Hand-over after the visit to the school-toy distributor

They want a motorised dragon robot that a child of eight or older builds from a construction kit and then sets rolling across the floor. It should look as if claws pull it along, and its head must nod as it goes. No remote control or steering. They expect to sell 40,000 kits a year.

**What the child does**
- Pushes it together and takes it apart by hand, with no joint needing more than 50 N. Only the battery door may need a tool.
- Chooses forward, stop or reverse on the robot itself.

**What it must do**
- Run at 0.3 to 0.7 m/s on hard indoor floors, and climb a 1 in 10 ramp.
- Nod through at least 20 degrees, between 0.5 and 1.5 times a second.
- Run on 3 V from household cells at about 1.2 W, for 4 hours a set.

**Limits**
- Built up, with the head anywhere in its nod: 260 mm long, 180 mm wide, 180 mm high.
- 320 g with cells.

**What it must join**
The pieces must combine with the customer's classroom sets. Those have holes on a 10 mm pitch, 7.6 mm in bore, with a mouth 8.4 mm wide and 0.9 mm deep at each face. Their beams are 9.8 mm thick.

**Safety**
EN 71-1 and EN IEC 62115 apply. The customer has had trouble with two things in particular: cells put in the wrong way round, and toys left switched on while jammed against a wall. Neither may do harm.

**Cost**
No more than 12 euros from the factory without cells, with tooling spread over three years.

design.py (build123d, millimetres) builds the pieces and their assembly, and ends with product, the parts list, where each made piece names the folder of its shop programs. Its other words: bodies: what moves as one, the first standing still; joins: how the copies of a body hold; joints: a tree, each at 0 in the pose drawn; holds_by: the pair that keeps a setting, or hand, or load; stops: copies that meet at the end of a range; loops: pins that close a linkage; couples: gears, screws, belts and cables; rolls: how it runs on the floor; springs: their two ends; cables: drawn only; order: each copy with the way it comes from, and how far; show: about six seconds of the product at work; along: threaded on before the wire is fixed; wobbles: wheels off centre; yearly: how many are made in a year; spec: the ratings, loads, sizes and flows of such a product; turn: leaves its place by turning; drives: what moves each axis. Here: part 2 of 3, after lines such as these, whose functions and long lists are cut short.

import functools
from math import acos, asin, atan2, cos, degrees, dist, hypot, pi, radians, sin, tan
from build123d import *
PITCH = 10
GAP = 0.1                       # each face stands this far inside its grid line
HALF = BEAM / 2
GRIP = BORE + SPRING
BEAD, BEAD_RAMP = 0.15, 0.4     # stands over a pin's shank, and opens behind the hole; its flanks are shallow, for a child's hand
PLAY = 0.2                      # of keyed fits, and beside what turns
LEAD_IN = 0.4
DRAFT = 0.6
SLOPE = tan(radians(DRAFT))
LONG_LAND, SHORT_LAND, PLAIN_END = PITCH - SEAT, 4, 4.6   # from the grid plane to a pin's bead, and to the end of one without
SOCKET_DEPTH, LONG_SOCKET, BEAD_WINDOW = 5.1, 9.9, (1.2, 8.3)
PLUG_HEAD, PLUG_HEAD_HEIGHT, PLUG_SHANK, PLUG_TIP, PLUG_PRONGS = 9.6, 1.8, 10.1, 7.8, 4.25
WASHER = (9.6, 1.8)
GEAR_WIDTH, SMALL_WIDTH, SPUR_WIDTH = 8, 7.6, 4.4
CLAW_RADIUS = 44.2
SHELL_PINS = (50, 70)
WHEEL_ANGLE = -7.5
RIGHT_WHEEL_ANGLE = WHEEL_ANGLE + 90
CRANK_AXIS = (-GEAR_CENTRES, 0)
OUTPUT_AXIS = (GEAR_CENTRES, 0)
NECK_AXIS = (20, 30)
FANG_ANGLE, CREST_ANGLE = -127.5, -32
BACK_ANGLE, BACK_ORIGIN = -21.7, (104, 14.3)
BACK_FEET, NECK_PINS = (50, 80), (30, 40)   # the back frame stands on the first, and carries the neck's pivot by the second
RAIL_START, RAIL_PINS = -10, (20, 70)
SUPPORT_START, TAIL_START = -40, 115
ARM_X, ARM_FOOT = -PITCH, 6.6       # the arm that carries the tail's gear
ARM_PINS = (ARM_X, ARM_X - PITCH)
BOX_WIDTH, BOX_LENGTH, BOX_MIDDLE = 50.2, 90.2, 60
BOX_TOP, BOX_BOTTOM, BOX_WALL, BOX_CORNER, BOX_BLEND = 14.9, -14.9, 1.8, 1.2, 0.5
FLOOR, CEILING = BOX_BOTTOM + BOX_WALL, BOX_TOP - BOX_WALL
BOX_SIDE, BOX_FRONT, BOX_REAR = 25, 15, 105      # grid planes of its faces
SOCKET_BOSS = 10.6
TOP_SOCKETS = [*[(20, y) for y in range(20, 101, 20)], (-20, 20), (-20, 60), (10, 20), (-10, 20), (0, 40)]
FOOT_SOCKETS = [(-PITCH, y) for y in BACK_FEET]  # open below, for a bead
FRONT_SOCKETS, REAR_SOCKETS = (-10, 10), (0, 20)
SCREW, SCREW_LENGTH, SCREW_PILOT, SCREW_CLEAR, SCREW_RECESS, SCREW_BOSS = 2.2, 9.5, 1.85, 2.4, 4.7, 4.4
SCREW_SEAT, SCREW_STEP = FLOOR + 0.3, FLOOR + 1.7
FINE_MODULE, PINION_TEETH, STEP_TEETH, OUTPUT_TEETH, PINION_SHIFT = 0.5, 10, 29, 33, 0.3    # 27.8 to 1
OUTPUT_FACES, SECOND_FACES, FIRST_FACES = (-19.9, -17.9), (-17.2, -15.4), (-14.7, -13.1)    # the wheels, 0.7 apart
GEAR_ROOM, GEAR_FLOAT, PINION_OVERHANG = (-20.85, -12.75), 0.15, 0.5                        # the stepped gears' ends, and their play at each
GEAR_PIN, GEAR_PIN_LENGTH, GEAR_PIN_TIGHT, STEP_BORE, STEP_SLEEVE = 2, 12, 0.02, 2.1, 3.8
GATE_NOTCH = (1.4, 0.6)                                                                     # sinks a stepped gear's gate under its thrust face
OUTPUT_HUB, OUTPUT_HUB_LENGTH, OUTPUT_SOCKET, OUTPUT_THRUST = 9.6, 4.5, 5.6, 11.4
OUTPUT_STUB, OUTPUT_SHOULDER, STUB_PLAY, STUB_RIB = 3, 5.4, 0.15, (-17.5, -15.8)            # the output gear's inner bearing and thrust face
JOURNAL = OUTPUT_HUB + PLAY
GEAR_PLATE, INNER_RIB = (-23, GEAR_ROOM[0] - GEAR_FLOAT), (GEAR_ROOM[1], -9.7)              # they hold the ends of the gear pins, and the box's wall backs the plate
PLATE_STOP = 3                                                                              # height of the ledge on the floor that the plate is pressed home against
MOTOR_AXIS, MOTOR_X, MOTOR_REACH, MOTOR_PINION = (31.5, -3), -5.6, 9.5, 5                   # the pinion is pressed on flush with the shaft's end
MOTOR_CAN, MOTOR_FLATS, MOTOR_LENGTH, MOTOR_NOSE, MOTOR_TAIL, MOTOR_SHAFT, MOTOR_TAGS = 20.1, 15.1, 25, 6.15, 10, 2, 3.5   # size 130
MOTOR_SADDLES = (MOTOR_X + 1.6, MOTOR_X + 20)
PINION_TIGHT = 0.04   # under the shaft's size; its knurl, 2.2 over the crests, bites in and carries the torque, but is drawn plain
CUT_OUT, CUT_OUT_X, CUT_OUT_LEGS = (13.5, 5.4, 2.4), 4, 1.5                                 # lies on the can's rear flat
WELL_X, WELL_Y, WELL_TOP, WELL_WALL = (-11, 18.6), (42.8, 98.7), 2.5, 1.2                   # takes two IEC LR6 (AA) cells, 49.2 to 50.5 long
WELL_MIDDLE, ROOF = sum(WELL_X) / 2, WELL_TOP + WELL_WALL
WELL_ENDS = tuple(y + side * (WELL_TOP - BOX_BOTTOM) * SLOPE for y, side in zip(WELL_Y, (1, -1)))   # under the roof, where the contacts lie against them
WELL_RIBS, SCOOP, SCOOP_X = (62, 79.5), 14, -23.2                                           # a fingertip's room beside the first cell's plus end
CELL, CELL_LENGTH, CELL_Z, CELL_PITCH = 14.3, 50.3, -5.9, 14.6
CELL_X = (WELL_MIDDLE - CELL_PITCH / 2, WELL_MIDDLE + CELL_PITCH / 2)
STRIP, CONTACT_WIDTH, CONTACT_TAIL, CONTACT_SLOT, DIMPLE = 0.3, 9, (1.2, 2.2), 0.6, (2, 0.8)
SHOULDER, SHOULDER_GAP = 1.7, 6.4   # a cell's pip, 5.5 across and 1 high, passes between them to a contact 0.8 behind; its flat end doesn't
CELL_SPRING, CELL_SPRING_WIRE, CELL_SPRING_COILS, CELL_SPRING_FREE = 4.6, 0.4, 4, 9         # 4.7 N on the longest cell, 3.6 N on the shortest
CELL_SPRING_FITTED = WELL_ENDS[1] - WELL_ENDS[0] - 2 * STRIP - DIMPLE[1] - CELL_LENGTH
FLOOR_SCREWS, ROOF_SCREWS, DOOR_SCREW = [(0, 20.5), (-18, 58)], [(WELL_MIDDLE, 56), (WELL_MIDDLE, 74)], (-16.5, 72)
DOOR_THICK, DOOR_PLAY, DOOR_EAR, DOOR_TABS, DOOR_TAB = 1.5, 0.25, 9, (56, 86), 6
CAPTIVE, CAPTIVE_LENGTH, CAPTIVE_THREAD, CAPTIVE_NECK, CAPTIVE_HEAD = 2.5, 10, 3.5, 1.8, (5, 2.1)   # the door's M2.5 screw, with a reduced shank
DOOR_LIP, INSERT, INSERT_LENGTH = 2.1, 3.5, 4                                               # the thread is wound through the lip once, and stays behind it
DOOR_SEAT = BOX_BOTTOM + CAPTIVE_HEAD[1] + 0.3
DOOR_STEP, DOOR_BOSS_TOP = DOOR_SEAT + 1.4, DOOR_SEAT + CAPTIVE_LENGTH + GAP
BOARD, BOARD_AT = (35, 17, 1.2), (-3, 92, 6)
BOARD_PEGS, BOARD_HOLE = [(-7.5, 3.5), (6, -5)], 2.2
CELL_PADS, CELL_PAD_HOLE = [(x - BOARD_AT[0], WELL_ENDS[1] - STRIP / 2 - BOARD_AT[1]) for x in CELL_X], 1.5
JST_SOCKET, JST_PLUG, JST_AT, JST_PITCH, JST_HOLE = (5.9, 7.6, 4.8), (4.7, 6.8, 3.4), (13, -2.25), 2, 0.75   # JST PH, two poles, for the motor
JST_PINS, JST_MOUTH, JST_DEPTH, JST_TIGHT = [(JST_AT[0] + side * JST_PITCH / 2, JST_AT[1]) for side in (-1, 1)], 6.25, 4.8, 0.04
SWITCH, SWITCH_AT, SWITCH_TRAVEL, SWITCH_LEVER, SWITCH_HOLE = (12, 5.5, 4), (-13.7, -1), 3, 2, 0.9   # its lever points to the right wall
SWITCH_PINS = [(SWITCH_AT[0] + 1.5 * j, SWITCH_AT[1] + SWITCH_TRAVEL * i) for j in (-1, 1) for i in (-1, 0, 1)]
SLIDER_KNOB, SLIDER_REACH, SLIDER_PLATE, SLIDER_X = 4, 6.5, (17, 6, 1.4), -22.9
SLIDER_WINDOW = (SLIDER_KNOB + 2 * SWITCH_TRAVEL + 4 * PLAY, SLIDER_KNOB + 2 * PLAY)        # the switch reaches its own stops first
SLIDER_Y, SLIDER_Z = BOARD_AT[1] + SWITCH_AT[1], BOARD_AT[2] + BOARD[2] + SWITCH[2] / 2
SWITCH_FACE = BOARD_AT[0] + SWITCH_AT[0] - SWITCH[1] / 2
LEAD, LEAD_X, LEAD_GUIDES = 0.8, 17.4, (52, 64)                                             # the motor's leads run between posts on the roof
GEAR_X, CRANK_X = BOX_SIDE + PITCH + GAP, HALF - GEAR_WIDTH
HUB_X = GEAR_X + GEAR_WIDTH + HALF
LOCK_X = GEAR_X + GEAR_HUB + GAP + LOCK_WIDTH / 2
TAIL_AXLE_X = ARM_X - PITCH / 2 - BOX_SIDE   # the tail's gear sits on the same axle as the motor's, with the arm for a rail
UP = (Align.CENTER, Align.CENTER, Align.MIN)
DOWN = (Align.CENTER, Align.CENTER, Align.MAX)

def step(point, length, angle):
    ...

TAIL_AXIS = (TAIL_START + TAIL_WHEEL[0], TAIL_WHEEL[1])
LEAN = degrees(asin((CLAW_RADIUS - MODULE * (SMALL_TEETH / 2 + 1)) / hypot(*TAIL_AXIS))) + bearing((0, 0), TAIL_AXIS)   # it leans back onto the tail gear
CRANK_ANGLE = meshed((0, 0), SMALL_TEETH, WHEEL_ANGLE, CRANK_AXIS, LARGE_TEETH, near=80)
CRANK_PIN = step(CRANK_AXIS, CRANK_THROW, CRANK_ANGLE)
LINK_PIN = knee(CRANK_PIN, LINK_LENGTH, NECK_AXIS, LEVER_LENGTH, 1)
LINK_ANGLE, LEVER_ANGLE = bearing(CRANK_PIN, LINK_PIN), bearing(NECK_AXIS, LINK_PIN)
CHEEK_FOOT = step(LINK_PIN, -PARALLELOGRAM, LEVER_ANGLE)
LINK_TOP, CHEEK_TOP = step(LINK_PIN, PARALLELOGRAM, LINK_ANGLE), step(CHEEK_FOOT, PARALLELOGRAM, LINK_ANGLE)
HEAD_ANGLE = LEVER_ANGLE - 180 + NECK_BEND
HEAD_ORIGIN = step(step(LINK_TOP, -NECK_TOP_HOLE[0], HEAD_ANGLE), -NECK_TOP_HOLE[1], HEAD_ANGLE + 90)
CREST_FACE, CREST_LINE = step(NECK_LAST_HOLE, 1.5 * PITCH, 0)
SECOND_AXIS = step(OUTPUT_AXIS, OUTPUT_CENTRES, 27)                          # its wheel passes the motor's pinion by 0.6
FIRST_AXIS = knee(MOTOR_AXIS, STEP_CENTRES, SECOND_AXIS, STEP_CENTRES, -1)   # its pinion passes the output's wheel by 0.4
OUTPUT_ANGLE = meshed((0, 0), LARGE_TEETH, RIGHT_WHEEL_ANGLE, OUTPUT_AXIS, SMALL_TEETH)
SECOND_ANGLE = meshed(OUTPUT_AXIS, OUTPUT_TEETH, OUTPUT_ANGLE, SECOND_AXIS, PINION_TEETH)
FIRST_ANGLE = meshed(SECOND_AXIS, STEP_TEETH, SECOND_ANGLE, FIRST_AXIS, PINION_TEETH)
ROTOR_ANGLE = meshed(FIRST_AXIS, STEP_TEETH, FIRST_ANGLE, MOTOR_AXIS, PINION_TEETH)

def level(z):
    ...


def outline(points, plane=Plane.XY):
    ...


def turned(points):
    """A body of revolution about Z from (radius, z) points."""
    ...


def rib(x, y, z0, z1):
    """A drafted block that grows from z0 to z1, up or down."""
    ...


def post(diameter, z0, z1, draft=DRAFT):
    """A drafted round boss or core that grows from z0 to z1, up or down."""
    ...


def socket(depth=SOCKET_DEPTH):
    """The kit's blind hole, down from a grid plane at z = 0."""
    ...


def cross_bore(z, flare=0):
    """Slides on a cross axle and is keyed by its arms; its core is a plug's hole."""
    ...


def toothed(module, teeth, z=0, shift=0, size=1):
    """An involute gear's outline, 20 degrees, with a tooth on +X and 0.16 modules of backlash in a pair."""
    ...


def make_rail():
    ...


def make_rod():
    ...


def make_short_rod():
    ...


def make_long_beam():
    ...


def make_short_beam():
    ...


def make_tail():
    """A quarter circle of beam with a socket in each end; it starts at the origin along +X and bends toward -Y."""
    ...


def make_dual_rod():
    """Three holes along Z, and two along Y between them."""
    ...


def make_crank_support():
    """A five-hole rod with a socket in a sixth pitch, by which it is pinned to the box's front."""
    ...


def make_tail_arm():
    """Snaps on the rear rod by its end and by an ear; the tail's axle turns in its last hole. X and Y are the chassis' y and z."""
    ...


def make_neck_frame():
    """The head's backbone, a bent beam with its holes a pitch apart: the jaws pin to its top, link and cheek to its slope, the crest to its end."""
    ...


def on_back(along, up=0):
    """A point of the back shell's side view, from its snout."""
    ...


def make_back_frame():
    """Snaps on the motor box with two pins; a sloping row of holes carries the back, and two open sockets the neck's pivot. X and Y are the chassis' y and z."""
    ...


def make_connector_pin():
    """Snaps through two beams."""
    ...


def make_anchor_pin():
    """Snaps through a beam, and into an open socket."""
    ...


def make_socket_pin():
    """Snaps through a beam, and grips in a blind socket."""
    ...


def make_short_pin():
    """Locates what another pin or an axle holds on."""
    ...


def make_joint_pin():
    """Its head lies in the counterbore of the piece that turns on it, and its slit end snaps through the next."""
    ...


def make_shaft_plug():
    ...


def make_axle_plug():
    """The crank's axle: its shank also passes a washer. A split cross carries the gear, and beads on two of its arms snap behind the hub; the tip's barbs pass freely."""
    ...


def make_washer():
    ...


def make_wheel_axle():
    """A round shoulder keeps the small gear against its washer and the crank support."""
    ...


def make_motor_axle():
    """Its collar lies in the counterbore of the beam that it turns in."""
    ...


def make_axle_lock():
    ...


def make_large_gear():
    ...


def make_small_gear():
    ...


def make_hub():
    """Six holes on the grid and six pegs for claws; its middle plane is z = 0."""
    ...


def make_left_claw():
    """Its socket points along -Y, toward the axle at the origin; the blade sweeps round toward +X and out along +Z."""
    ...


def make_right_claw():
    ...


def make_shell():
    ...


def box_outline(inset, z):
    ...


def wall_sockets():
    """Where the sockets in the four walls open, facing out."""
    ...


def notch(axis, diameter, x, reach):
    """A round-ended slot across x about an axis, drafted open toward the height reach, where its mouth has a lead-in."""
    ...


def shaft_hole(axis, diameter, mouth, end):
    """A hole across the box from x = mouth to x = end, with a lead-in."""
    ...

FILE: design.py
def slider_slot():
    """Open at the top housing's rim: a tongue of the base fills it, and holds the slider before the box is closed."""
    half = SCOOP / 2 + WELL_WALL + DOOR_PLAY
    side = [(half + 2 * LEAD_IN, FLOOR - LEAD_IN), (half, FLOOR + LEAD_IN), (half - (SLIDER_TOP - FLOOR) * SLOPE, SLIDER_TOP)]
    with BuildPart() as slot:
        extrude(outline([*[(SLIDER_Y + out, z) for out, z in side], *[(SLIDER_Y - out, z) for out, z in side[::-1]]], Plane.YZ.offset(-BOX_WIDTH / 2)), SLIDER_X + BOX_WIDTH / 2)
    return slot.part


SLIDER_TOP = SLIDER_Z + SLIDER_WINDOW[1] / 2
BOARD_POSTS = [(BOARD_AT[0] + x, BOARD_AT[1] + y) for x, y in BOARD_PEGS]
GEAR_AXES = (FIRST_AXIS, SECOND_AXIS)
GEAR_PIN_END = GEAR_PLATE[0] + PLAY + GEAR_PIN_LENGTH
RIB_Y, RIB_TOP = (SECOND_AXIS[0] - 2.6, FIRST_AXIS[0] + 2.6), SECOND_AXIS[1] + 2.6
PLATE_TONGUE = (JOURNAL - GAP) / 2


def make_top_housing():
    side, hang = BOX_WIDTH / 2 - BOX_WALL / 2, CEILING + 0.5
    pad, bead = SHORT_LAND + hang * SLOPE, GRIP / 2 + BEAD + 0.3
    with BuildPart() as housing:
        extrude(box_outline(0, FLOOR), BOX_TOP - FLOOR, taper=DRAFT)
        fillet(housing.edges().group_by(Axis.Z)[-1], BOX_BLEND)
        extrude(box_outline(BOX_WALL, FLOOR), CEILING - FLOOR, taper=DRAFT, mode=Mode.SUBTRACT)
        with BuildPart(mode=Mode.PRIVATE) as inside:
            with Locations(*TOP_SOCKETS):
                add(post(SOCKET_BOSS, hang, BOX_TOP - SOCKET_DEPTH - 1.2))
            with Locations(*FOOT_SOCKETS):
                add(post(SOCKET_BOSS, hang, BOX_TOP + GAP - SHORT_LAND))
            for plane in wall_sockets():
                a, b = (plane.origin - plane.z_dir * depth + plane.z_dir.cross(Vector(0, 0, way * SOCKET_BOSS / 2)) for depth, way in ((0.5, 1), (pad, -1)))
                add(rib((a.X, b.X), (a.Y, b.Y), hang, -SOCKET_BOSS / 2))
            add(rib((-side, GEAR_PLATE[1]), (OUTPUT_AXIS[0] - 6.4, OUTPUT_AXIS[0] + 6.4), hang, 0.2))
            for x in MOTOR_SADDLES:
                add(rib((x - 0.7, x + 0.7), (MOTOR_AXIS[0] - 3, MOTOR_AXIS[0] + 3), hang, MOTOR_AXIS[1] + MOTOR_CAN / 2 + 0.05))
            for screws, foot in ((FLOOR_SCREWS, SCREW_STEP), (ROOF_SCREWS, ROOF)):
                with Locations(*screws):
                    add(post(SCREW_BOSS, foot, hang, -0.7))
            add(rib((-0.8, 0.8), (BOX_FRONT + 1, FLOOR_SCREWS[0][1]), hang, SCREW_STEP + 0.5))
            with Locations(*BOARD_POSTS):
                add(post(3.4, hang, BOARD_AT[2] + BOARD[2]))
            extrude(box_outline(BOX_WALL / 2, FLOOR), BOX_TOP - FLOOR, taper=DRAFT, mode=Mode.INTERSECT)
        add(inside.part)
        with Locations(*[(x, y, BOX_TOP + GAP) for x, y in TOP_SOCKETS + FOOT_SOCKETS], *wall_sockets()):
            add(socket(), mode=Mode.SUBTRACT)
        corner = REAR_SOCKETS[-1]   # the side wall is grooved for this pin's bead
        add(rib((corner, corner + bead), (BOX_REAR - SOCKET_DEPTH - PLAY, BOX_REAR - SHORT_LAND + GAP), FLOOR, bead), mode=Mode.SUBTRACT)
        add(notch(OUTPUT_AXIS, JOURNAL, (-BOX_SIDE - 1, GEAR_PLATE[1] + 0.5), FLOOR), mode=Mode.SUBTRACT)
        add(slider_slot(), mode=Mode.SUBTRACT)
        for screws, foot in ((FLOOR_SCREWS, SCREW_STEP), (ROOF_SCREWS, ROOF)):
            with Locations(*[(x, y, foot) for x, y in screws]):
                add(post(SCREW_PILOT, 0, SCREW_LENGTH, 0.8), mode=Mode.SUBTRACT)
    return housing.part


def well_end(cell, end):
    """Against the well's front (0) or rear (1) wall, on a cell's axis: Z points into the well, and Y up."""
    way = 1 - 2 * end
    return Plane((CELL_X[cell], WELL_ENDS[end], CELL_Z), x_dir=(-way, 0, 0), z_dir=(0, way, 0))


PLUS_ENDS, MINUS_ENDS = [well_end(0, 1), well_end(1, 0)], [well_end(0, 0), well_end(1, 1)]


def contact_room(end, half_width, reach, z0, z1):
    """A drafted block that reaches into the well from one of its ends."""
    x, y, _ = end.origin
    return rib((x - half_width, x + half_width), [y + end.z_dir.Y * out for out in reach], z0, z1)


def contact_ways():
    """Each contact slides down a groove behind two shoulders; the springs pass through windows in the roof."""
    lean = (ROOF - BOX_BOTTOM) * SLOPE
    with BuildPart() as ways:
        for ends, reach in ((PLUS_ENDS, SHOULDER + 2 * lean), (MINUS_ENDS, STRIP + CELL_SPRING_FREE + 0.5)):
            for end in ends:
                add(contact_room(end, CONTACT_WIDTH / 2 + PLAY + lean, (-lean, CONTACT_SLOT + lean), BOX_BOTTOM, ROOF))
                add(contact_room(end, SHOULDER_GAP / 2 + lean, (0, reach), BOX_BOTTOM, ROOF))
    return ways.part


def door_ear(grow, z):
    with BuildSketch(level(z)) as ear:
        with Locations(((DOOR_SCREW[0] + WELL_X[0] + 1) / 2, DOOR_SCREW[1])):
            SlotCenterToCenter(WELL_X[0] + 1 - DOOR_SCREW[0], DOOR_EAR + 2 * grow)
    return ear.sketch


def scoop(grow, z0, z1):
    return rib((SCOOP_X - grow, WELL_X[0] + 1), (SLIDER_Y - SCOOP / 2 - grow, SLIDER_Y + SCOOP / 2 + grow), z0, z1)


def door_windows():
    return [rib((WELL_X[1] - 1, WELL_X[1] + WELL_WALL + 0.2), (y - DOOR_TAB / 2 - DOOR_PLAY, y + DOOR_TAB / 2 + DOOR_PLAY), BOX_BOTTOM, SCREW_STEP + 0.3) for y in DOOR_TABS]


def base_bearings():
    """The gear pins are pressed into the first two; the output gear's stub turns in the third."""
    return [*[shaft_hole(axis, GEAR_PIN - GEAR_PIN_TIGHT, INNER_RIB[0] + (axis[1] - FLOOR) * SLOPE, GEAR_PIN_END) for axis in GEAR_AXES],
            shaft_hole(OUTPUT_AXIS, OUTPUT_STUB + STUB_PLAY, STUB_RIB[0] + GEAR_FLOAT, STUB_RIB[1])]


def make_base():
    """Floor of the box with the cell well, the motor's cradle and the inner bearings of the gear train."""
    root, lip, wall = FLOOR - 0.5, 1.4, 1.6
    motor_y, motor_z = MOTOR_AXIS
    stub_y, stub_top, tongue = OUTPUT_AXIS[0], OUTPUT_SHOULDER / 2 + GAP, SCOOP / 2 + WELL_WALL
    with BuildPart() as stub_rib:
        add(rib(STUB_RIB, (stub_y - 3.8, stub_y + stub_top + GAP), root, stub_top))
        chamfer(stub_rib.edges().group_by(Axis.Z)[-1].sort_by(Axis.Y)[-1], 1.7)
        add(rib((STUB_RIB[0] + 1, MOTOR_X - 1), (stub_y - 3.7, stub_y - 2.1), root, motor_z + 3.5))   # its buttress takes a push on the axle
    with BuildPart() as base:
        extrude(box_outline(0, FLOOR), BOX_BOTTOM - FLOOR, taper=DRAFT)
        extrude(box_outline(BOX_WALL + 0.2, FLOOR), lip, taper=2)
        extrude(box_outline(BOX_WALL + 1.3, FLOOR), lip, mode=Mode.SUBTRACT)
        with Locations((-BOX_SIDE, OUTPUT_AXIS[0] - PLATE_TONGUE - PLAY, FLOOR)):
            Box(HALF, RIB_Y[1] + 1 - OUTPUT_AXIS[0] + PLATE_TONGUE, lip, align=Align.MIN, mode=Mode.SUBTRACT)   # the gears slide on through this gap
        # Cell well, with the finger's scoop and the tongue that carries the slider
        add(rib((WELL_X[0] - WELL_WALL, WELL_X[1] + WELL_WALL), (WELL_Y[0] - WELL_WALL, WELL_Y[1] + WELL_WALL), root, ROOF))
        add(scoop(WELL_WALL, root, ROOF))
        add(rib((-BOX_SIDE, SLIDER_X), (SLIDER_Y - tongue, SLIDER_Y + tongue), root, SLIDER_TOP - PLAY))
        add(rib((-BOX_SIDE - 1, SLIDER_X + 1), (SLIDER_Y - SLIDER_WINDOW[0] / 2, SLIDER_Y + SLIDER_WINDOW[0] / 2), SLIDER_TOP, SLIDER_TOP - SLIDER_WINDOW[1]), mode=Mode.SUBTRACT)
        extrude(door_ear(1.3, root), DOOR_STEP + 1.3 - root, taper=DRAFT)
        with Locations(DOOR_SCREW):
            add(post(2 * INSERT, DOOR_STEP, DOOR_BOSS_TOP))
        with Locations(*FLOOR_SCREWS):
            add(post(SCREW_RECESS + 2.4, root, SCREW_STEP))
        with Locations(*BOARD_POSTS):
            add(post(3.4, ROOF - 0.5, BOARD_AT[2]))
            add(post(BOARD_HOLE - 0.2, BOARD_AT[2], BOARD_AT[2] + BOARD[2] - GAP, 5))
        with Locations(*[(LEAD_X + side * (LEAD + 0.7), y) for y in LEAD_GUIDES for side in (1, -1)]):
            add(rib((-0.6, 0.6), (-1.5, 1.5), ROOF - 0.5, ROOF + 3))
        # Gear train and motor
        add(rib(INNER_RIB, RIB_Y, root, RIB_TOP))
        add(stub_rib.part)
        add(rib((GEAR_PLATE[1], GEAR_PLATE[1] + wall), (stub_y - PLATE_TONGUE, stub_y + PLATE_TONGUE), root, FLOOR + PLATE_STOP))   # the gear plate stops here, and leaves the gears their float
        for x in MOTOR_SADDLES:
            add(rib((x - 0.7, x + 0.7), (motor_y - MOTOR_FLATS / 2 - wall, WELL_Y[0]), root, motor_z - MOTOR_TAGS))
            add(notch((motor_y, FLOOR), MOTOR_FLATS + GAP, (x - 1, x + 1), motor_z - MOTOR_TAGS) & rib((x - 2, x + 2), (0, WELL_Y[0]), FLOOR, 0), mode=Mode.SUBTRACT)
        for x, boss in (((MOTOR_X - wall, MOTOR_X), MOTOR_NOSE), ((MOTOR_X + MOTOR_LENGTH, MOTOR_X + MOTOR_LENGTH + wall), MOTOR_TAIL)):
            add(rib(x, (motor_y - 6, motor_y + 6.4), root, motor_z + 2))
            add(notch(MOTOR_AXIS, boss + GAP, (x[0] - GAP, x[1] + GAP), motor_z + 2), mode=Mode.SUBTRACT)
        add(base_bearings(), mode=Mode.SUBTRACT)
        # From below: the well, its shoulders, ribs and signs of polarity, and the door's recesses
        add(rib(WELL_X, WELL_Y, BOX_BOTTOM, WELL_TOP), mode=Mode.SUBTRACT)
        add(scoop(0, BOX_BOTTOM, WELL_TOP), mode=Mode.SUBTRACT)
        for end in PLUS_ENDS + MINUS_ENDS:
            add(contact_room(end, CONTACT_WIDTH / 2 + 1.6, (-0.6, SHOULDER + GAP), WELL_TOP + 0.5, BOX_BOTTOM + DOOR_THICK + GAP))
        add(contact_ways(), mode=Mode.SUBTRACT)
        for y in WELL_RIBS:
            add(rib((WELL_X[0] - 0.4, WELL_X[1] + 0.4), (y - 0.5, y + 0.5), WELL_TOP + 0.5, CELL_Z + CELL / 2 + 0.2))
        with BuildSketch(level(WELL_TOP)):
            for ends, reach, turns in ((PLUS_ENDS, 6, (0, 90)), (MINUS_ENDS, 14, (0,))):
                with Locations(*[Pos(end.origin.X, end.origin.Y + reach * end.z_dir.Y) * Rot(Z=turn) for end in ends for turn in turns]):
                    Rectangle(6, 1.2)
        extrude(amount=-0.4)
        extrude(door_ear(DOOR_PLAY, BOX_BOTTOM), DOOR_STEP - BOX_BOTTOM, taper=DRAFT, mode=Mode.SUBTRACT)
        add(door_windows(), mode=Mode.SUBTRACT)
        with Locations(*FLOOR_SCREWS):
            add(post(SCREW_RECESS, BOX_BOTTOM, SCREW_SEAT), mode=Mode.SUBTRACT)
        with Locations(*FLOOR_SCREWS, *ROOF_SCREWS):
            Cylinder(SCREW_CLEAR / 2, BOX_TOP - BOX_BOTTOM, mode=Mode.SUBTRACT)
        with Locations(DOOR_SCREW):
            add(post(INSERT, DOOR_BOSS_TOP, DOOR_BOSS_TOP - INSERT_LENGTH), mode=Mode.SUBTRACT)
            add(post(CAPTIVE + 0.6, DOOR_BOSS_TOP - INSERT_LENGTH, DOOR_STEP), mode=Mode.SUBTRACT)
    return base.part


def make_gear_plate():
    """Pressed on the outer ends of the gear pins; its tongue fills the top housing's slot and is the lower half of the output's bearing."""
    y, shelf = OUTPUT_AXIS[0], -1.5
    edge = [(y - PLATE_TONGUE, FLOOR), (RIB_Y[1], FLOOR), (RIB_Y[1], RIB_TOP), (RIB_Y[0], RIB_TOP), (RIB_Y[0], shelf), (y - PLATE_TONGUE, shelf)]
    with BuildPart() as plate:
        extrude(outline(edge, Plane.YZ.offset(GEAR_PLATE[0])), GEAR_PLATE[1] - GEAR_PLATE[0])
        with BuildSketch(Plane.YZ.offset(GEAR_PLATE[0])):
            with Locations((y, FLOOR)):
                Rectangle(2 * PLATE_TONGUE, shelf - FLOOR, align=(Align.CENTER, Align.MIN))
        extrude(amount=GAP - BOX_SIDE - GEAR_PLATE[0])
        with BuildSketch(Plane.YZ.offset(GEAR_PLATE[1])):
            with Locations((y, FLOOR + 1.3)):
                Rectangle(2 * PLATE_TONGUE - 2.6, -JOURNAL / 2 - FLOOR - 2.6, align=(Align.CENTER, Align.MIN))
        extrude(amount=-2.3, mode=Mode.SUBTRACT)
        add(shaft_hole(OUTPUT_AXIS, JOURNAL, GEAR_PLATE[1], -BOX_SIDE), mode=Mode.SUBTRACT)
        add([shaft_hole(axis, GEAR_PIN - GEAR_PIN_TIGHT, GEAR_PLATE[1], GEAR_PLATE[0]) for axis in GEAR_AXES], mode=Mode.SUBTRACT)
    return plate.part


def make_door():
    """Closes the cell well and the scoop: two tabs hook over the floor, and the ear's lip keeps its screw."""
    edge = WELL_X[1] - DOOR_PLAY
    with BuildPart() as door:
        add(rib((WELL_X[0] + DOOR_PLAY, edge), (WELL_Y[0] + DOOR_PLAY, WELL_Y[1] - DOOR_PLAY), BOX_BOTTOM, BOX_BOTTOM + DOOR_THICK))
        add(scoop(-2 * DOOR_PLAY, BOX_BOTTOM, BOX_BOTTOM + DOOR_THICK))
        extrude(door_ear(0, BOX_BOTTOM), DOOR_THICK, taper=DRAFT)
        with Locations(DOOR_SCREW):
            add(post(DOOR_EAR - 0.8, BOX_BOTTOM + 1, DOOR_STEP))
            add(post(CAPTIVE_HEAD[0] + 0.6, BOX_BOTTOM, DOOR_SEAT), mode=Mode.SUBTRACT)
            Cylinder(DOOR_LIP / 2, BOX_TOP - BOX_BOTTOM, mode=Mode.SUBTRACT)
        hook = [(edge - 1.4, BOX_BOTTOM), (edge + 1.1, BOX_BOTTOM), (edge + 1.1, FLOOR + GAP), (edge + 2.8, FLOOR + GAP), (edge + 2.8, FLOOR + 1.2), (edge - 0.2, FLOOR + 1.2), (edge - 1.4, BOX_BOTTOM + DOOR_THICK)]
        for y in DOOR_TABS:
            extrude(outline(hook, Plane.XZ.offset(-y)), DOOR_TAB / 2, both=True)
    return door.part


def make_slider():
    """Drops into the base's tongue with its plate behind it: the knob stands out along +Z, the fork takes the switch's lever."""
    half, slot, fork = SLIDER_KNOB / 2, (SWITCH_LEVER + PLAY) / 2, SLIDER_X + PLAY - SWITCH_FACE
    tine = [(slot, -1), (slot + 0.7, -1.7), (slot + 1.8, -1.7), (slot + 1.8, 1.7), (slot + 0.7, 1.7), (slot, 1)]   # a lead-in above and below
    with BuildPart() as slider:
        Box(*SLIDER_PLATE, align=DOWN)
        fillet(slider.edges().filter_by(Axis.Z), 1.2)
        add(rib((-half, half), (-half, half), 0, SLIDER_REACH))
        fillet(slider.edges().group_by(Axis.Z)[-1], 0.6)
        for side in (1, -1):
            extrude(outline([(side * x, side * y) for x, y in tine], level(-SLIDER_PLATE[2])), fork + SLIDER_PLATE[2])
        add(rib((-0.9, 0.9), (-0.9, 0.9), -SLIDER_PLATE[2], SLIDER_REACH - 1.4), mode=Mode.SUBTRACT)
    return slider.part


def make_pinion():
    with BuildPart() as pinion:
        extrude(toothed(FINE_MODULE, PINION_TEETH, shift=PINION_SHIFT), MOTOR_PINION)
        Cylinder((MOTOR_SHAFT - PINION_TIGHT) / 2, MOTOR_PINION, align=UP, mode=Mode.SUBTRACT)
    return pinion.part


def stepped_gear(pinion, wheel):
    """Pinion and wheel in one, with z for the chassis' x; a sleeve fills the rest of the room, and its ends keep the wheels apart."""
    (start, end), r = GEAR_ROOM, STEP_BORE / 2
    with BuildPart() as gear:
        extrude(toothed(FINE_MODULE, PINION_TEETH, pinion, PINION_SHIFT), wheel[0] - pinion)
        extrude(toothed(FINE_MODULE, STEP_TEETH, wheel[0], -PINION_SHIFT), wheel[1] - wheel[0])
        add(post(STEP_SLEEVE, wheel[0], start))
        add(post(STEP_SLEEVE, wheel[1], end))
        add(turned([(0, start), (r, start), (r, end - 0.3), (r + 0.3, end), (0, end)]), mode=Mode.SUBTRACT)
        add(rib((0, STEP_SLEEVE), (-GATE_NOTCH[0] / 2, GATE_NOTCH[0] / 2), start, start + GATE_NOTCH[1]), mode=Mode.SUBTRACT)
    return gear.part


def make_first_gear():
    return stepped_gear(SECOND_FACES[0] - PINION_OVERHANG, FIRST_FACES)


def make_second_gear():
    return stepped_gear(GEAR_ROOM[0], SECOND_FACES)


def make_output_gear():
    """Runs on its hub outside and on its stub inside, with a thrust face each way; z is the chassis' x."""
    (outer, inner), stub, end = OUTPUT_FACES, OUTPUT_STUB / 2, STUB_RIB[1] - PLAY
    with BuildPart() as gear:
        extrude(toothed(FINE_MODULE, OUTPUT_TEETH, outer, -PINION_SHIFT), inner - outer)
        add(turned([(0, outer - OUTPUT_HUB_LENGTH), (OUTPUT_HUB / 2 - 0.3, outer - OUTPUT_HUB_LENGTH), (OUTPUT_HUB / 2, outer - OUTPUT_HUB_LENGTH + 0.3), (OUTPUT_HUB / 2, GEAR_ROOM[0]),
                    (OUTPUT_THRUST / 2, GEAR_ROOM[0]), (OUTPUT_THRUST / 2, outer), (OUTPUT_SHOULDER / 2, outer), (OUTPUT_SHOULDER / 2, STUB_RIB[0]),
                    (stub, STUB_RIB[0]), (stub, end - 0.2), (stub - 0.2, end), (0, end)]))
        extrude(cross_bore(outer - OUTPUT_HUB_LENGTH), OUTPUT_SOCKET, mode=Mode.SUBTRACT)
    return gear.part


def contact_leg(x):
    """The lower corners of a leg about the cell's axis at (x, 0), cut off as a lead-in."""
    half = CONTACT_WIDTH / 2
    return [(x - half, 1 - half), (x - half + 1, -half), (x + half - 1, -half), (x + half, 1 - half)]


def single_outline():
    """Its shoulders lie under the board, and its tail is soldered in it."""
    half, tail, top = CONTACT_WIDTH / 2, CONTACT_TAIL[0] / 2, BOARD_AT[2] - CELL_Z
    return [*contact_leg(0), (half, top), (tail, top), (tail, top + CONTACT_TAIL[1]), (-tail, top + CONTACT_TAIL[1]), (-tail, top), (-half, top)]


def bridge_outline():
    """Its bar lies on the well's roof, under a boss of the top housing."""
    half, under, top = CONTACT_WIDTH / 2, ROOF - CELL_Z, BOX_TOP - SOCKET_DEPTH - 1.2 - GAP - CELL_Z
    return [*contact_leg(0), (half, under), (CELL_PITCH - half, under), *contact_leg(CELL_PITCH), (CELL_PITCH + half, top), (-half, top)]


def contact(edge, dimples):
    """A flat strip that lies against the well's end (z = 0); a dimple meets a cell's pip, or centres a spring."""
    r, high = DIMPLE[0] / 2, DIMPLE[1]
    with BuildPart() as strip:
        extrude(outline(edge), STRIP)
        for z, mode in ((STRIP, Mode.ADD), (0, Mode.SUBTRACT)):
            with Locations(*[(x, 0, z) for x in dimples]):
                Cone(r + high, r, high, align=UP, mode=mode)
    return strip.part

SINGLE_DIMPLES, BRIDGE_DIMPLES = [0], [0, CELL_PITCH]


def make_single_contact():
    return contact(single_outline(), SINGLE_DIMPLES)


def make_bridge_contact():
    return contact(bridge_outline(), BRIDGE_DIMPLES)


def make_cell_spring():
    with BuildPart() as spring:
        Cylinder(CELL_SPRING / 2, CELL_SPRING_FITTED, align=UP)
        Cylinder(CELL_SPRING / 2 - CELL_SPRING_WIRE, CELL_SPRING_FITTED, align=UP, mode=Mode.SUBTRACT)
    return spring.part


def make_board():
    with BuildPart() as board:
        with BuildSketch():
            Rectangle(*BOARD[:2])
            for holes, diameter in ((BOARD_PEGS, BOARD_HOLE), (CELL_PADS, CELL_PAD_HOLE), (JST_PINS, JST_HOLE), (SWITCH_PINS, SWITCH_HOLE)):
                with Locations(*holes):
                    Circle(diameter / 2, mode=Mode.SUBTRACT)
        extrude(amount=BOARD[2])
    return board.part


# ---- Bought parts
def make_motor():
    with BuildPart() as motor:
        with BuildSketch():
            Circle(MOTOR_CAN / 2)
            Rectangle(MOTOR_CAN, MOTOR_FLATS, mode=Mode.INTERSECT)
        extrude(amount=-MOTOR_LENGTH)
        Cylinder(MOTOR_NOSE / 2, 1.6, align=UP)
        Cylinder(MOTOR_TAIL / 2, MOTOR_LENGTH + 2, align=DOWN)
        with Locations(*[(side * MOTOR_TAGS, MOTOR_FLATS / 2, 2 - MOTOR_LENGTH) for side in (1, -1)]):
            Box(0.4, 3.6, 2)
        with Locations((0, 0, 1.6)):
            Cylinder(MOTOR_SHAFT / 2 + 0.02, MOTOR_LENGTH, align=DOWN, mode=Mode.SUBTRACT)
    return motor.part


def make_motor_shaft():
    with BuildPart() as shaft:
        with Locations((0, 0, MOTOR_REACH)):
            Cylinder(MOTOR_SHAFT / 2, MOTOR_LENGTH + 7.8, align=DOWN)
    return shaft.part


def make_cut_out():
    with BuildPart() as cut_out:
        Box(*CUT_OUT, align=UP)
        with Locations(*[(CUT_OUT[0] / 2, side * CUT_OUT_LEGS, CUT_OUT[2] / 2) for side in (1, -1)]):
            Box(2, 0.6, 0.6)
    return cut_out.part


def make_gear_pin():
    with BuildPart() as pin:
        Cylinder(GEAR_PIN / 2, GEAR_PIN_LENGTH, align=UP)
        chamfer(pin.edges().filter_by(GeomType.CIRCLE), 0.2)
    return pin.part


def make_switch():
    with BuildPart() as switch:
        Box(SWITCH[1], SWITCH[0], SWITCH[2], align=UP)
        with Locations(*[(x - SWITCH_AT[0], y - SWITCH_AT[1]) for x, y in SWITCH_PINS]):
            Cylinder(SWITCH_HOLE / 2 - 0.05, 3, align=DOWN)
        with Locations((-SWITCH[1] / 2, 0, SWITCH[2] / 2)):
            Box(2 * SWITCH_LEVER, SWITCH_LEVER + 2 * SWITCH_TRAVEL + GAP, SWITCH_LEVER + GAP, mode=Mode.SUBTRACT)
    return switch.part


def make_switch_lever():
    with BuildPart() as lever:
        with Locations((-SWITCH[1] / 2, 0, SWITCH[2] / 2)):
            Box(2 * SWITCH_LEVER - GAP, SWITCH_LEVER, SWITCH_LEVER)
    return lever.part


def keyed_plug(less):
    """Its origin is the socket's, between the pins on the board; a rib on top keys it."""
    with BuildPart() as body:
        with Locations((0, JST_DEPTH - JST_MOUTH, JST_SOCKET[2] / 2)):
            Box(JST_PLUG[0] - less, JST_PLUG[1], JST_PLUG[2] - less, align=(Align.CENTER, Align.MAX, Align.CENTER))
            Box(1, JST_DEPTH, JST_SOCKET[2] / 2, align=(Align.CENTER, Align.MAX, Align.MIN))
    return body.part


def make_motor_plug():
    return keyed_plug(0)


def make_motor_socket():
    with BuildPart() as header:
        with Locations((0, -JST_MOUTH)):
            Box(*JST_SOCKET, align=(Align.CENTER, Align.MIN, Align.MIN))
        add(keyed_plug(JST_TIGHT), mode=Mode.SUBTRACT)
        with GridLocations(JST_PITCH, 0, 2, 1):
            Cylinder(JST_HOLE / 2 - 0.05, 3, align=DOWN)
    return header.part


def make_cell():
    r = CELL / 2
    return turned([(0, 0), (r - 0.4, 0), (r, 0.5), (r, 48.6), (r - 0.4, 49.1), (2.55, 49.1), (2.55, CELL_LENGTH), (0, CELL_LENGTH)])


def cross_recessed(profile):
    with BuildPart() as screw:
        add(turned(profile))
        with Locations((0, 0, 0.9)):
            for turn in (0, 90):
                Box(2.2, 0.5, 2, rotation=(0, 0, turn), align=UP, mode=Mode.SUBTRACT)
    return screw.part


def make_screw():
    return cross_recessed([(0, -SCREW_LENGTH), (0.2, -SCREW_LENGTH), (SCREW / 2, 1.76 - SCREW_LENGTH), (SCREW / 2, 0), (2.1, 0), (2.1, 1.06), (1.4, 1.83), (0, 1.83)])


def make_door_screw():
    r, neck, head, thread = CAPTIVE / 2, CAPTIVE_NECK / 2, CAPTIVE_HEAD[0] / 2, CAPTIVE_THREAD - CAPTIVE_LENGTH
    return cross_recessed([(0, -CAPTIVE_LENGTH), (r - 0.3, -CAPTIVE_LENGTH), (r, 0.3 - CAPTIVE_LENGTH), (r, thread), (neck, thread), (neck, 0),
                           (head, 0), (head, 0.9), (head - 1, CAPTIVE_HEAD[1]), (0, CAPTIVE_HEAD[1])])


def make_insert():
    with BuildPart() as insert:
        Cylinder(INSERT / 2, INSERT_LENGTH, align=DOWN)
        Cylinder(CAPTIVE / 2, INSERT_LENGTH, align=DOWN, mode=Mode.SUBTRACT)
    return insert.part


# ---- Placing
CHASSIS = Pos(0, 0, CLAW_RADIUS) * Rot(X=-LEAN)


def placed(origin, x_dir, z_dir):
    return CHASSIS * Location(Plane(origin, x_dir=x_dir, z_dir=z_dir))


def across(x, point, angle=0, side=1):
    """Z across the robot, to its left (1) or right (-1), and X at an angle in the side view."""
    return placed((x, *point), (0, *step((0, 0), 1, angle)), (side, 0, 0))


def spot(x, y, z):
    return list((CHASSIS * Pos(x, y, z)).position)


def way(x, y, z):
    return list((Rot(X=-LEAN) * Pos(x, y, z)).position)


def on_head(along, up=0):
    return step(step(HEAD_ORIGIN, along, HEAD_ANGLE), up, HEAD_ANGLE + 90)


HEAD = CHASSIS * Pos(0, *HEAD_ORIGIN) * Rot(X=HEAD_ANGLE)
BACK = CHASSIS * Pos(0, *BACK_ORIGIN) * Rot(X=BACK_ANGLE) * Rot(Z=180)
WHEELS = ((1, WHEEL_ANGLE), (-1, RIGHT_WHEEL_ANGLE))

if __name__ == "__main__":
    rail, rod, dual_rod, long_beam, short_beam = make_rail(), make_rod(), make_dual_rod(), make_long_beam(), make_short_beam()
    large_gear, small_gear, hub, shell, left_claw, right_claw = make_large_gear(), make_small_gear(), make_hub(), make_shell(), make_left_claw(), make_right_claw()
    connector_pin, anchor_pin, socket_pin, short_pin, joint_pin = make_connector_pin(), make_anchor_pin(), make_socket_pin(), make_short_pin(), make_joint_pin()
    shaft_plug, motor_axle, lock, washer = make_shaft_plug(), make_motor_axle(), make_axle_lock(), make_washer()
    gear_pin, single_contact, cell_spring, cell, screw = make_gear_pin(), make_single_contact(), make_cell_spring(), make_cell(), make_screw()
    switch_place, jst_place = (CHASSIS * Pos(*BOARD_AT) * Pos(*at, BOARD[2]) for at in (SWITCH_AT, JST_AT))
    cross_beam_z = BOX_TOP + GAP + PITCH / 2
    assembly = Compound(children=[
        CHASSIS * make_base(),  # Base-1
        CHASSIS * make_top_housing(),  # Top housing-1
        CHASSIS * make_door(),  # Door-1
        *[CHASSIS * Pos(*at) * Rot(X=180) * screw for at in [*[(*p, SCREW_SEAT) for p in FLOOR_SCREWS], *[(*p, WELL_TOP) for p in ROOF_SCREWS]]],  # Screw
        CHASSIS * Pos(*DOOR_SCREW, DOOR_SEAT) * Rot(X=180) * make_door_screw(),  # Door screw-1
        CHASSIS * Pos(*DOOR_SCREW, DOOR_BOSS_TOP) * make_insert(),  # Insert-1
        *[CHASSIS * Location(well_end(k, 1)) * single_contact for k in range(2)],  # Single contact
        CHASSIS * Location(well_end(1, 0)) * make_bridge_contact(),  # Bridge contact-1
        *[CHASSIS * Location(end.offset(STRIP)) * cell_spring for end in MINUS_ENDS],  # Cell spring
        *[CHASSIS * Location(end.offset(STRIP + CELL_SPRING_FITTED)) * cell for end in MINUS_ENDS],  # Cell
        CHASSIS * Pos(*BOARD_AT) * make_board(),  # Board-1
        switch_place * make_switch(),  # Switch-1
        switch_place * make_switch_lever(),  # Switch lever-1
        jst_place * make_motor_socket(),  # Motor socket-1
        jst_place * make_motor_plug(),  # Motor plug-1
        placed((SLIDER_X, SLIDER_Y, SLIDER_Z), (0, 1, 0), (-1, 0, 0)) * make_slider(),  # Slider-1
        across(MOTOR_X, MOTOR_AXIS, 90, -1) * make_motor(),  # Motor-1
        across(MOTOR_X, MOTOR_AXIS, 90, -1) * make_motor_shaft(),  # Motor shaft-1
        placed((CUT_OUT_X, MOTOR_AXIS[0] + MOTOR_FLATS / 2, MOTOR_AXIS[1]), (1, 0, 0), (0, 1, 0)) * make_cut_out(),  # Cut-out-1
        across(MOTOR_X - MOTOR_REACH, MOTOR_AXIS, ROTOR_ANGLE) * make_pinion(),  # Pinion-1
        across(0, FIRST_AXIS, FIRST_ANGLE) * make_first_gear(),  # First gear-1
        across(0, SECOND_AXIS, SECOND_ANGLE) * make_second_gear(),  # Second gear-1
        *[across(GEAR_PIN_END - GEAR_PIN_LENGTH, axis) * gear_pin for axis in GEAR_AXES],  # Gear pin
        across(0, OUTPUT_AXIS, OUTPUT_ANGLE) * make_output_gear(),  # Output gear-1
        CHASSIS * make_gear_plate(),  # Gear plate-1
        across(0, OUTPUT_AXIS, OUTPUT_ANGLE, -1) * motor_axle,  # Motor axle-1
        across(-GEAR_X, OUTPUT_AXIS, OUTPUT_ANGLE, -1) * small_gear,  # Small gear-1
        *[across(side * (BOX_SIDE + PITCH / 2), (RAIL_START, 0)) * rail for side in (1, -1)],  # Rail
        *[across(side * BOX_SIDE, (y, 0)) * short_pin for side in (1, -1) for y in RAIL_PINS],  # Short pin
        across(-PITCH, (SUPPORT_START, 0)) * make_crank_support(),  # Crank support-1
        placed((-PITCH, BOX_FRONT, 0), (1, 0, 0), (0, -1, 0)) * short_pin,  # Short pin-5
        *[across(CRANK_X - GAP - WASHER[1] / 2, axis) * washer for axis in (CRANK_AXIS, (0, 0))],  # Washer
        across(0, (0, 0), WHEEL_ANGLE) * make_wheel_axle(),  # Wheel axle-1
        across(CRANK_X, (0, 0), WHEEL_ANGLE) * small_gear,  # Small gear-2
        *[across(side * GEAR_X, (0, 0), angle, side) * large_gear for side, angle in WHEELS],  # Large gear
        *[across(side * HUB_X, (0, 0), angle, side) * hub for side, angle in WHEELS],  # Hub
        *[across(side * (GEAR_X + GEAR_WIDTH + PLUG_SHANK), step((0, 0), PITCH, angle + turn), side=side) * shaft_plug for side, angle in WHEELS for turn in (0, 180)],  # Shaft plug
        *[across(HUB_X, (0, 0), WHEEL_ANGLE - 120 * k) * left_claw for k in range(3)],  # Left claw
        *[across(-HUB_X, (0, 0), RIGHT_WHEEL_ANGLE - 120 * k, -1) * right_claw for k in range(3)],  # Right claw
        across(CRANK_X, CRANK_AXIS, CRANK_ANGLE) * large_gear,  # Large gear-3
        across(-1.5 * PITCH, CRANK_AXIS, CRANK_ANGLE + 90, -1) * make_axle_plug(),  # Axle plug-1
        across(1.5 * PITCH, CRANK_PIN) * shaft_plug,  # Shaft plug-5
        across(PITCH, CRANK_PIN, LINK_ANGLE) * long_beam,  # Long beam-1
        across(PITCH, CHEEK_FOOT, LINK_ANGLE) * short_beam,  # Short beam-1
        placed((-2 * PITCH, NECK_AXIS[0], cross_beam_z), (1, 0, 0), (0, 0, 1)) * rod,  # Rod-1
        *[CHASSIS * Pos(x, NECK_AXIS[0], BOX_TOP + GAP) * socket_pin for x in (2 * PITCH, -2 * PITCH)],  # Socket pin
        across(-2 * PITCH, NECK_AXIS) * make_short_rod(),  # Short rod-1
        across(-PITCH, NECK_AXIS, LEVER_ANGLE) * long_beam,  # Long beam-2
        across(-2.5 * PITCH, NECK_AXIS, side=-1) * joint_pin,  # Joint pin-1
        *[across(1.5 * PITCH, point) * joint_pin for point in (LINK_PIN, CHEEK_FOOT, LINK_TOP, CHEEK_TOP)],  # Joint pin
        across(0, HEAD_ORIGIN, HEAD_ANGLE) * make_neck_frame(),  # Neck frame-1
        *[across(side * PITCH, HEAD_ORIGIN, HEAD_ANGLE) * long_beam for side in (1, -1)],  # Long beam
        *[HEAD * Pos(side * 2 * PITCH, 30) * Rot(Z=90) * dual_rod for side in (1, -1)],  # Dual rod
        *[across(x, on_head(s)) * short_pin for x, s in ((PITCH / 2, 20), (-PITCH / 2, 20), (1.5 * PITCH, 40), (-1.5 * PITCH, 60))],  # Short pin
        *[across(x, on_head(s), HEAD_ANGLE + FANG_ANGLE) * short_beam for x, s in ((0, 0), (2 * PITCH, PITCH), (-2 * PITCH, PITCH))],  # Short beam
        *[across(x, on_head(s), -20) * connector_pin for x, s in ((PITCH / 2, 0), (1.5 * PITCH, PITCH), (-1.5 * PITCH, PITCH))],  # Connector pin
        *[across(x, on_head(s)) * connector_pin for x, s in ((PITCH / 2, 50), (-PITCH / 2, 30), (1.5 * PITCH, 60), (-1.5 * PITCH, 40))],  # Connector pin
        HEAD * Location(Plane((0, CREST_FACE + PITCH / 2, CREST_LINE), x_dir=(cos(radians(CREST_ANGLE)), 0, sin(radians(CREST_ANGLE))), z_dir=(0, 1, 0))) * short_beam,  # Short beam-5
        HEAD * Pos(0, CREST_FACE, CREST_LINE) * Rot(X=90) * connector_pin,  # Connector pin-8
        *[HEAD * Pos(side * 2 * PITCH, s, PITCH / 2) * Rot(X=180) * anchor_pin for side in (1, -1) for s in SHELL_PINS],  # Anchor pin
        HEAD * shell,  # Shell-1
        across(-PITCH, (0, 0)) * make_back_frame(),  # Back frame-1
        *[CHASSIS * Pos(x, y, BOX_TOP + GAP) * anchor_pin for x, y in FOOT_SOCKETS],  # Anchor pin
        across(0, on_back(80), BACK_ANGLE) * dual_rod,  # Dual rod-3
        across(-PITCH / 2, on_back(40)) * connector_pin,  # Connector pin-9
        *[across(side * PITCH / 2, on_back(s)) * short_pin for side, s in ((-1, 60), (1, 60), (1, 80))],  # Short pin
        across(PITCH, on_back(90), BACK_ANGLE) * rod,  # Rod-2
        *[BACK * Pos(0, s, PITCH / 2) * Rot(X=180) * anchor_pin for s in SHELL_PINS],  # Anchor pin
        BACK * shell,  # Shell-2
        placed((-2 * PITCH, TAIL_START - PITCH / 2, 0), (1, 0, 0), (0, 1, 0)) * rod,  # Rod-3
        *[placed((x, y, 0), (1, 0, 0), (0, facing, 0)) * anchor_pin for y, facing, pins in ((BOX_REAR, 1, REAR_SOCKETS), (TAIL_START, -1, ARM_PINS)) for x in pins],  # Anchor pin
        *[across(-1.5 * PITCH, (y, NECK_AXIS[1]), side=-1) * anchor_pin for y in NECK_PINS],  # Anchor pin
        across(PITCH, (TAIL_START, 0)) * make_tail(),  # Tail-1
        placed((PITCH, TAIL_START, 0), (1, 0, 0), (0, -1, 0)) * socket_pin,  # Socket pin-3
        across(ARM_X, (TAIL_START, 0)) * make_tail_arm(),  # Tail arm-1
        across(TAIL_AXLE_X, TAIL_AXIS, LEAN - 90) * motor_axle,  # Motor axle-2
        across(TAIL_AXLE_X + GEAR_X, TAIL_AXIS, LEAN - 90) * small_gear,  # Small gear-3
        across(0, step(NECK_AXIS, PITCH, LEVER_ANGLE), LEVER_ANGLE) * rod,  # Rod-4
        *[across(-PITCH / 2, step(NECK_AXIS, reach, LEVER_ANGLE)) * connector_pin for reach in (2 * PITCH, 4 * PITCH)],  # Connector pin
        *[across(x, axis) * lock for x, axis in ((LOCK_X, (0, 0)), (-LOCK_X, (0, 0)), (-LOCK_X, OUTPUT_AXIS), (TAIL_AXLE_X + LOCK_X, TAIL_AXIS))],  # Axle lock
    ])


def copies(name, *numbers):
    return [f"{name}-{n}" for n in numbers]


def moulded(name, material, finish, **flags):
    return {name: {"folder": name.lower().replace(" ", "_"), "material": material, "finish": finish, **flags}}


def sprung(pin, *holes):
    return [[pin, hole, "clamp"] for hole in holes]   # a slit pin springs outward against its hole, where a clamp's jaws spring inward


def snapped(piece, *others):
    return [[piece, other, "snap"] for other in others]


def hinge(name, on, point, x=0, **words):
    return {"name": name, "type": "hinge", "on": on, "moves": name, "at": spot(x, *point), "axis": [1, 0, 0], **words}


def put(names, direction=None, travel=25):
    return {"put": [names] if isinstance(names, str) else names, **({"from": direction, "travel": travel} if direction else {})}


def lead(colour, *points):
    return {"d": LEAD, "finish": colour + " plastic", "through": [["frame", spot(*point), way(*direction)] for point, direction in points]}


def to_plug(pole):
    """From the well's front edge, between the posts on its roof, into the motor's plug."""
    x, rearward = LEAD_X + (pole - 0.5) * LEAD, (0, 1, 0)
    end = (BOARD_AT[0] + JST_PINS[pole][0], BOARD_AT[1] + JST_AT[1] + JST_DEPTH - JST_MOUTH - JST_PLUG[1], BOARD_AT[2] + BOARD[2] + JST_SOCKET[2] / 2)
    return [((x, WELL_Y[0] + 1, ROOF + 1.8), rearward), ((x, LEAD_GUIDES[0] - 2, ROOF + LEAD), rearward), ((x, LEAD_GUIDES[1] + 2, ROOF + LEAD), rearward), (end, rearward)]


GREEN, BLACK, GREY, SMOKE, DARK = "#8cd024 plastic", "#232222 plastic", "#bfc2c6 plastic", "#1c1a19 clear plastic", "#3b3836 plastic"
RED, BLUE, ORANGE, NATURAL, POM = "#e6294b plastic", "#2463b4 plastic", "#f2481c plastic", "#f1efe6 plastic", "acetal (POM)"
LEFT, RIGHT, ABOVE, BELOW, AHEAD, BEHIND = way(1, 0, 0), way(-1, 0, 0), way(0, 0, 1), way(0, 0, -1), way(0, -1, 0), way(0, 1, 0)
HEAD_UP, HEAD_BACK, BACK_UP = (way(0, *step((0, 0), 1, angle)) for angle in (HEAD_ANGLE + 90, HEAD_ANGLE, BACK_ANGLE + 90))
MOTOR_NAME, SWITCH_NAME = "DC motor 130, 3 V 7500 rpm 3.3 mNm 1.2 A at stall, knurled shaft", "slide switch DPDT on-off-on, right angle, 6 V 1.5 A"
TAG_X, TAG_Y, LEG_X = MOTOR_X + MOTOR_LENGTH - 2, MOTOR_AXIS[0] + (MOTOR_FLATS + CUT_OUT[2]) / 2, CUT_OUT_X + CUT_OUT[0] / 2 + 1

product = {
    "name": "Rolling Dragon-Bot",
    "yearly": 40000,
    "pieces": {
        **{k: v for name in ("Shell", "Left claw", "Right claw", "Long beam", "Short beam", "Tail") for k, v in moulded(name, "ABS", GREEN).items()},
        **{k: v for name in ("Rail", "Rod", "Short rod", "Dual rod", "Crank support", "Neck frame", "Back frame", "Tail arm", "Slider") for k, v in moulded(name, "ABS", BLACK).items()},
        **moulded("Top housing", "ABS", SMOKE), **moulded("Base", "ABS", DARK), **moulded("Door", "ABS", DARK),
        **moulded("Gear plate", "ABS", DARK), **moulded("Large gear", POM, GREY), **moulded("Small gear", POM, GREY),
        **moulded("Hub", "ABS", "#85878e plastic"), **moulded("Wheel axle", POM, BLACK), **moulded("Motor axle", POM, BLACK),
        **moulded("Connector pin", POM, RED, flexible=True), **moulded("Joint pin", POM, RED, flexible=True),
        **{k: v for name in ("Anchor pin", "Socket pin", "Short pin") for k, v in moulded(name, POM, BLUE, flexible=True).items()},
        **moulded("Shaft plug", POM, ORANGE), **moulded("Axle plug", POM, ORANGE), **moulded("Axle lock", POM, BLACK), **moulded("Washer", "PA6", NATURAL),
        **moulded("Pinion", POM, NATURAL), **moulded("First gear", "PA6", NATURAL), **moulded("Second gear", "PA6", NATURAL), **moulded("Output gear", POM, NATURAL),
        "Single contact": {"folder": "single_contact", "material": "steel DC01", "finish": "nickel"},
        "Bridge contact": {"folder": "bridge_contact", "material": "steel DC01", "finish": "nickel"},
        "Cell spring": {"folder": "cell_spring", "material": "spring steel", "finish": "nickel"},
        "Board": {"folder": "board", "material": "FR4", "finish": "green plastic"},
        "Motor": {"bought": MOTOR_NAME, "finish": "zinc steel", "material": "steel", "grams": 16.2},
        "Motor shaft": {"bought": MOTOR_NAME, "finish": "steel", "material": "steel", "grams": 0.8},
        "Cut-out": {"bought": "bimetal thermal cut-out TB02, opens at 70 C, self-resetting, 2 A", "finish": "white plastic", "material": "PBT-GF30", "grams": 0.3},
        "Motor socket": {"bought": "socket JST S2B-PH-K, 2 poles, 2 A", "finish": "white plastic", "material": "PA6", "grams": 0.2},
        "Motor plug": {"bought": "plug JST PHR-2, 2 poles, keyed, 2 A", "finish": "white plastic", "material": "PA6", "grams": 0.1},
        "Switch": {"bought": SWITCH_NAME, "finish": "nickel", "material": "steel", "grams": 0.8},
        "Switch lever": {"bought": SWITCH_NAME, "finish": "black plastic", "material": "PA6", "grams": 0.1},
        "Gear pin": {"bought": "ISO2338 2x12"},
        "Screw": {"bought": "TAPPING 2.2x9.5"},
        "Door screw": {"bought": "captive pan head screw M2.5x10 with reduced shank, cross recess", "finish": "zinc steel", "material": "steel", "grams": 0.5,
                       "threads": [{"male": True, "d": CAPTIVE, "pitch": 0.45, "from": [0, 0, CAPTIVE_THREAD - CAPTIVE_LENGTH], "to": [0, 0, -CAPTIVE_LENGTH]}]},
        "Insert": {"bought": "INSERT M2.5x4"},
        "Cell": {"bought": "CELL AA", "grams": 23}},
    "bodies": {
        "frame": ["Base-1"],
        "wheels": ["Wheel axle-1", "Small gear-2", "Washer-2", *copies("Axle lock", 1, 2), *copies("Large gear", 1, 2), *copies("Hub", 1, 2), *copies("Shaft plug", 1, 2, 3, 4),
                   *copies("Left claw", 1, 2, 3), *copies("Right claw", 1, 2, 3)],
        "output": ["Output gear-1", "Motor axle-1", "Small gear-1", "Axle lock-3"],
        "second gear": ["Second gear-1"], "first gear": ["First gear-1"], "rotor": ["Motor shaft-1", "Pinion-1"],
        "crank": ["Large gear-3", "Axle plug-1", "Washer-1", "Shaft plug-5"],
        "link": ["Long beam-1"], "cheek": ["Short beam-1"],
        "lever": ["Long beam-2", "Rod-4", *copies("Connector pin", 10, 11), *copies("Joint pin", 1, 2, 3)],
        "head": ["Neck frame-1", "Shell-1", *copies("Long beam", 3, 4), *copies("Dual rod", 1, 2), *copies("Short beam", 2, 3, 4, 5),
                 *copies("Short pin", 6, 7, 8, 9), *copies("Connector pin", *range(1, 9)), *copies("Anchor pin", 1, 2, 3, 4), *copies("Joint pin", 4, 5)],
        "tail": ["Small gear-3", "Motor axle-2", "Axle lock-4"], "switch": ["Switch lever-1", "Slider-1"]},
    "joins": [
        *[[name, "Board-1", "solder"] for name in ("Switch-1", "Motor socket-1", *copies("Single contact", 1, 2))],
        ["Cell spring-1", "Bridge contact-1", "solder"], ["Cell spring-2", "Single contact-2", "solder"],
        ["Motor plug-1", "Motor socket-1", "press"], ["Cut-out-1", "Motor-1", "glue"], ["Motor shaft-1", "Pinion-1", "press"], ["Insert-1", "Base-1", "press"],
        *[[pin, seat, "press"] for pin in copies("Gear pin", 1, 2) for seat in ("Base-1", "Gear plate-1")],
        *snapped("Wheel axle-1", *copies("Axle lock", 1, 2)), *snapped("Motor axle-1", "Axle lock-3"), *snapped("Motor axle-2", "Axle lock-4"),
        *[join for n, gear in enumerate((1, 1, 2, 2, 3)) for join in snapped(f"Shaft plug-{n + 1}", f"Large gear-{gear}")], *snapped("Axle plug-1", "Large gear-3"),
        *snapped("Hub-1", *copies("Left claw", 1, 2, 3)), *snapped("Hub-2", *copies("Right claw", 1, 2, 3)),
        *[join for name, numbers, *holes in (
            ("Connector pin", [1], "Long beam-3", "Short beam-2"), ("Connector pin", [2], "Long beam-3", "Short beam-3"), ("Connector pin", [3], "Long beam-4", "Short beam-4"),
            ("Connector pin", [4], "Neck frame-1", "Long beam-3"), ("Connector pin", [5], "Neck frame-1", "Long beam-4"),
            ("Connector pin", [6], "Long beam-3", "Dual rod-1"), ("Connector pin", [7], "Long beam-4", "Dual rod-2"), ("Connector pin", [8], "Neck frame-1", "Short beam-5"),
            ("Connector pin", [9], "Back frame-1", "Dual rod-3"), ("Connector pin", [10, 11], "Long beam-2", "Rod-4"), ("Anchor pin", [13, 14], "Back frame-1", "Short rod-1"),
            ("Anchor pin", [1, 2], "Dual rod-1", "Shell-1"), ("Anchor pin", [3, 4], "Dual rod-2", "Shell-1"), ("Anchor pin", [5, 6], "Top housing-1", "Back frame-1"),
            ("Anchor pin", [7, 8], "Dual rod-3", "Shell-2"), ("Anchor pin", [9, 10], "Top housing-1", "Rod-3"), ("Anchor pin", [11, 12], "Rod-3", "Tail arm-1"),
            ("Socket pin", [1, 2], "Rod-1"), ("Socket pin", [3], "Rod-3"),
            ("Joint pin", [1], "Long beam-2"), ("Joint pin", [2, 3], "Rod-4"), ("Joint pin", [4, 5], "Neck frame-1"))
          for pin in copies(name, *numbers) for join in snapped(pin, *holes)],
        *[join for name, numbers, *holes in (
            ("Short pin", [1, 2], "Top housing-1", "Rail-1"), ("Short pin", [3, 4], "Top housing-1", "Rail-2"), ("Short pin", [5], "Top housing-1", "Crank support-1"),
            ("Short pin", [6], "Neck frame-1", "Long beam-3"), ("Short pin", [7], "Neck frame-1", "Long beam-4"),
            ("Short pin", [8], "Long beam-3", "Dual rod-1"), ("Short pin", [9], "Long beam-4", "Dual rod-2"),
            ("Short pin", [10], "Back frame-1", "Dual rod-3"), ("Short pin", [11, 12], "Dual rod-3", "Rod-2"),
            ("Socket pin", [1, 2], "Top housing-1"), ("Socket pin", [3], "Tail-1"))
          for pin in copies(name, *numbers) for join in sprung(pin, *holes)]],
    "joints": [
        hinge("wheels", "frame", (0, 0)), hinge("output", "frame", OUTPUT_AXIS, -3 * PITCH), hinge("second gear", "frame", SECOND_AXIS, SECOND_FACES[0]),
        hinge("first gear", "frame", FIRST_AXIS, FIRST_FACES[0]), hinge("rotor", "frame", MOTOR_AXIS, MOTOR_X),
        hinge("crank", "frame", CRANK_AXIS, -PITCH), hinge("link", "crank", CRANK_PIN, PITCH), hinge("lever", "frame", NECK_AXIS, -2 * PITCH),
        hinge("head", "link", LINK_TOP, PITCH), hinge("cheek", "lever", CHEEK_FOOT, PITCH), hinge("tail", "frame", TAIL_AXIS, ARM_X),
        {"name": "switch", "type": "slide", "on": "frame", "moves": "switch", "at": spot(SWITCH_FACE, SLIDER_Y, SLIDER_Z), "axis": BEHIND,
         "range": [-SWITCH_TRAVEL, SWITCH_TRAVEL], "holds_by": ["Switch-1", "Switch lever-1"]}],
    "stops": [{"joint": "switch", "at": end, "between": ["Switch lever-1", "Switch-1"]} for end in (-SWITCH_TRAVEL, SWITCH_TRAVEL)],
    "loops": [{"between": ["link", "lever"], "at": spot(PITCH, *LINK_PIN), "axis": [1, 0, 0]}, {"between": ["cheek", "head"], "at": spot(PITCH, *CHEEK_TOP), "axis": [1, 0, 0]}],
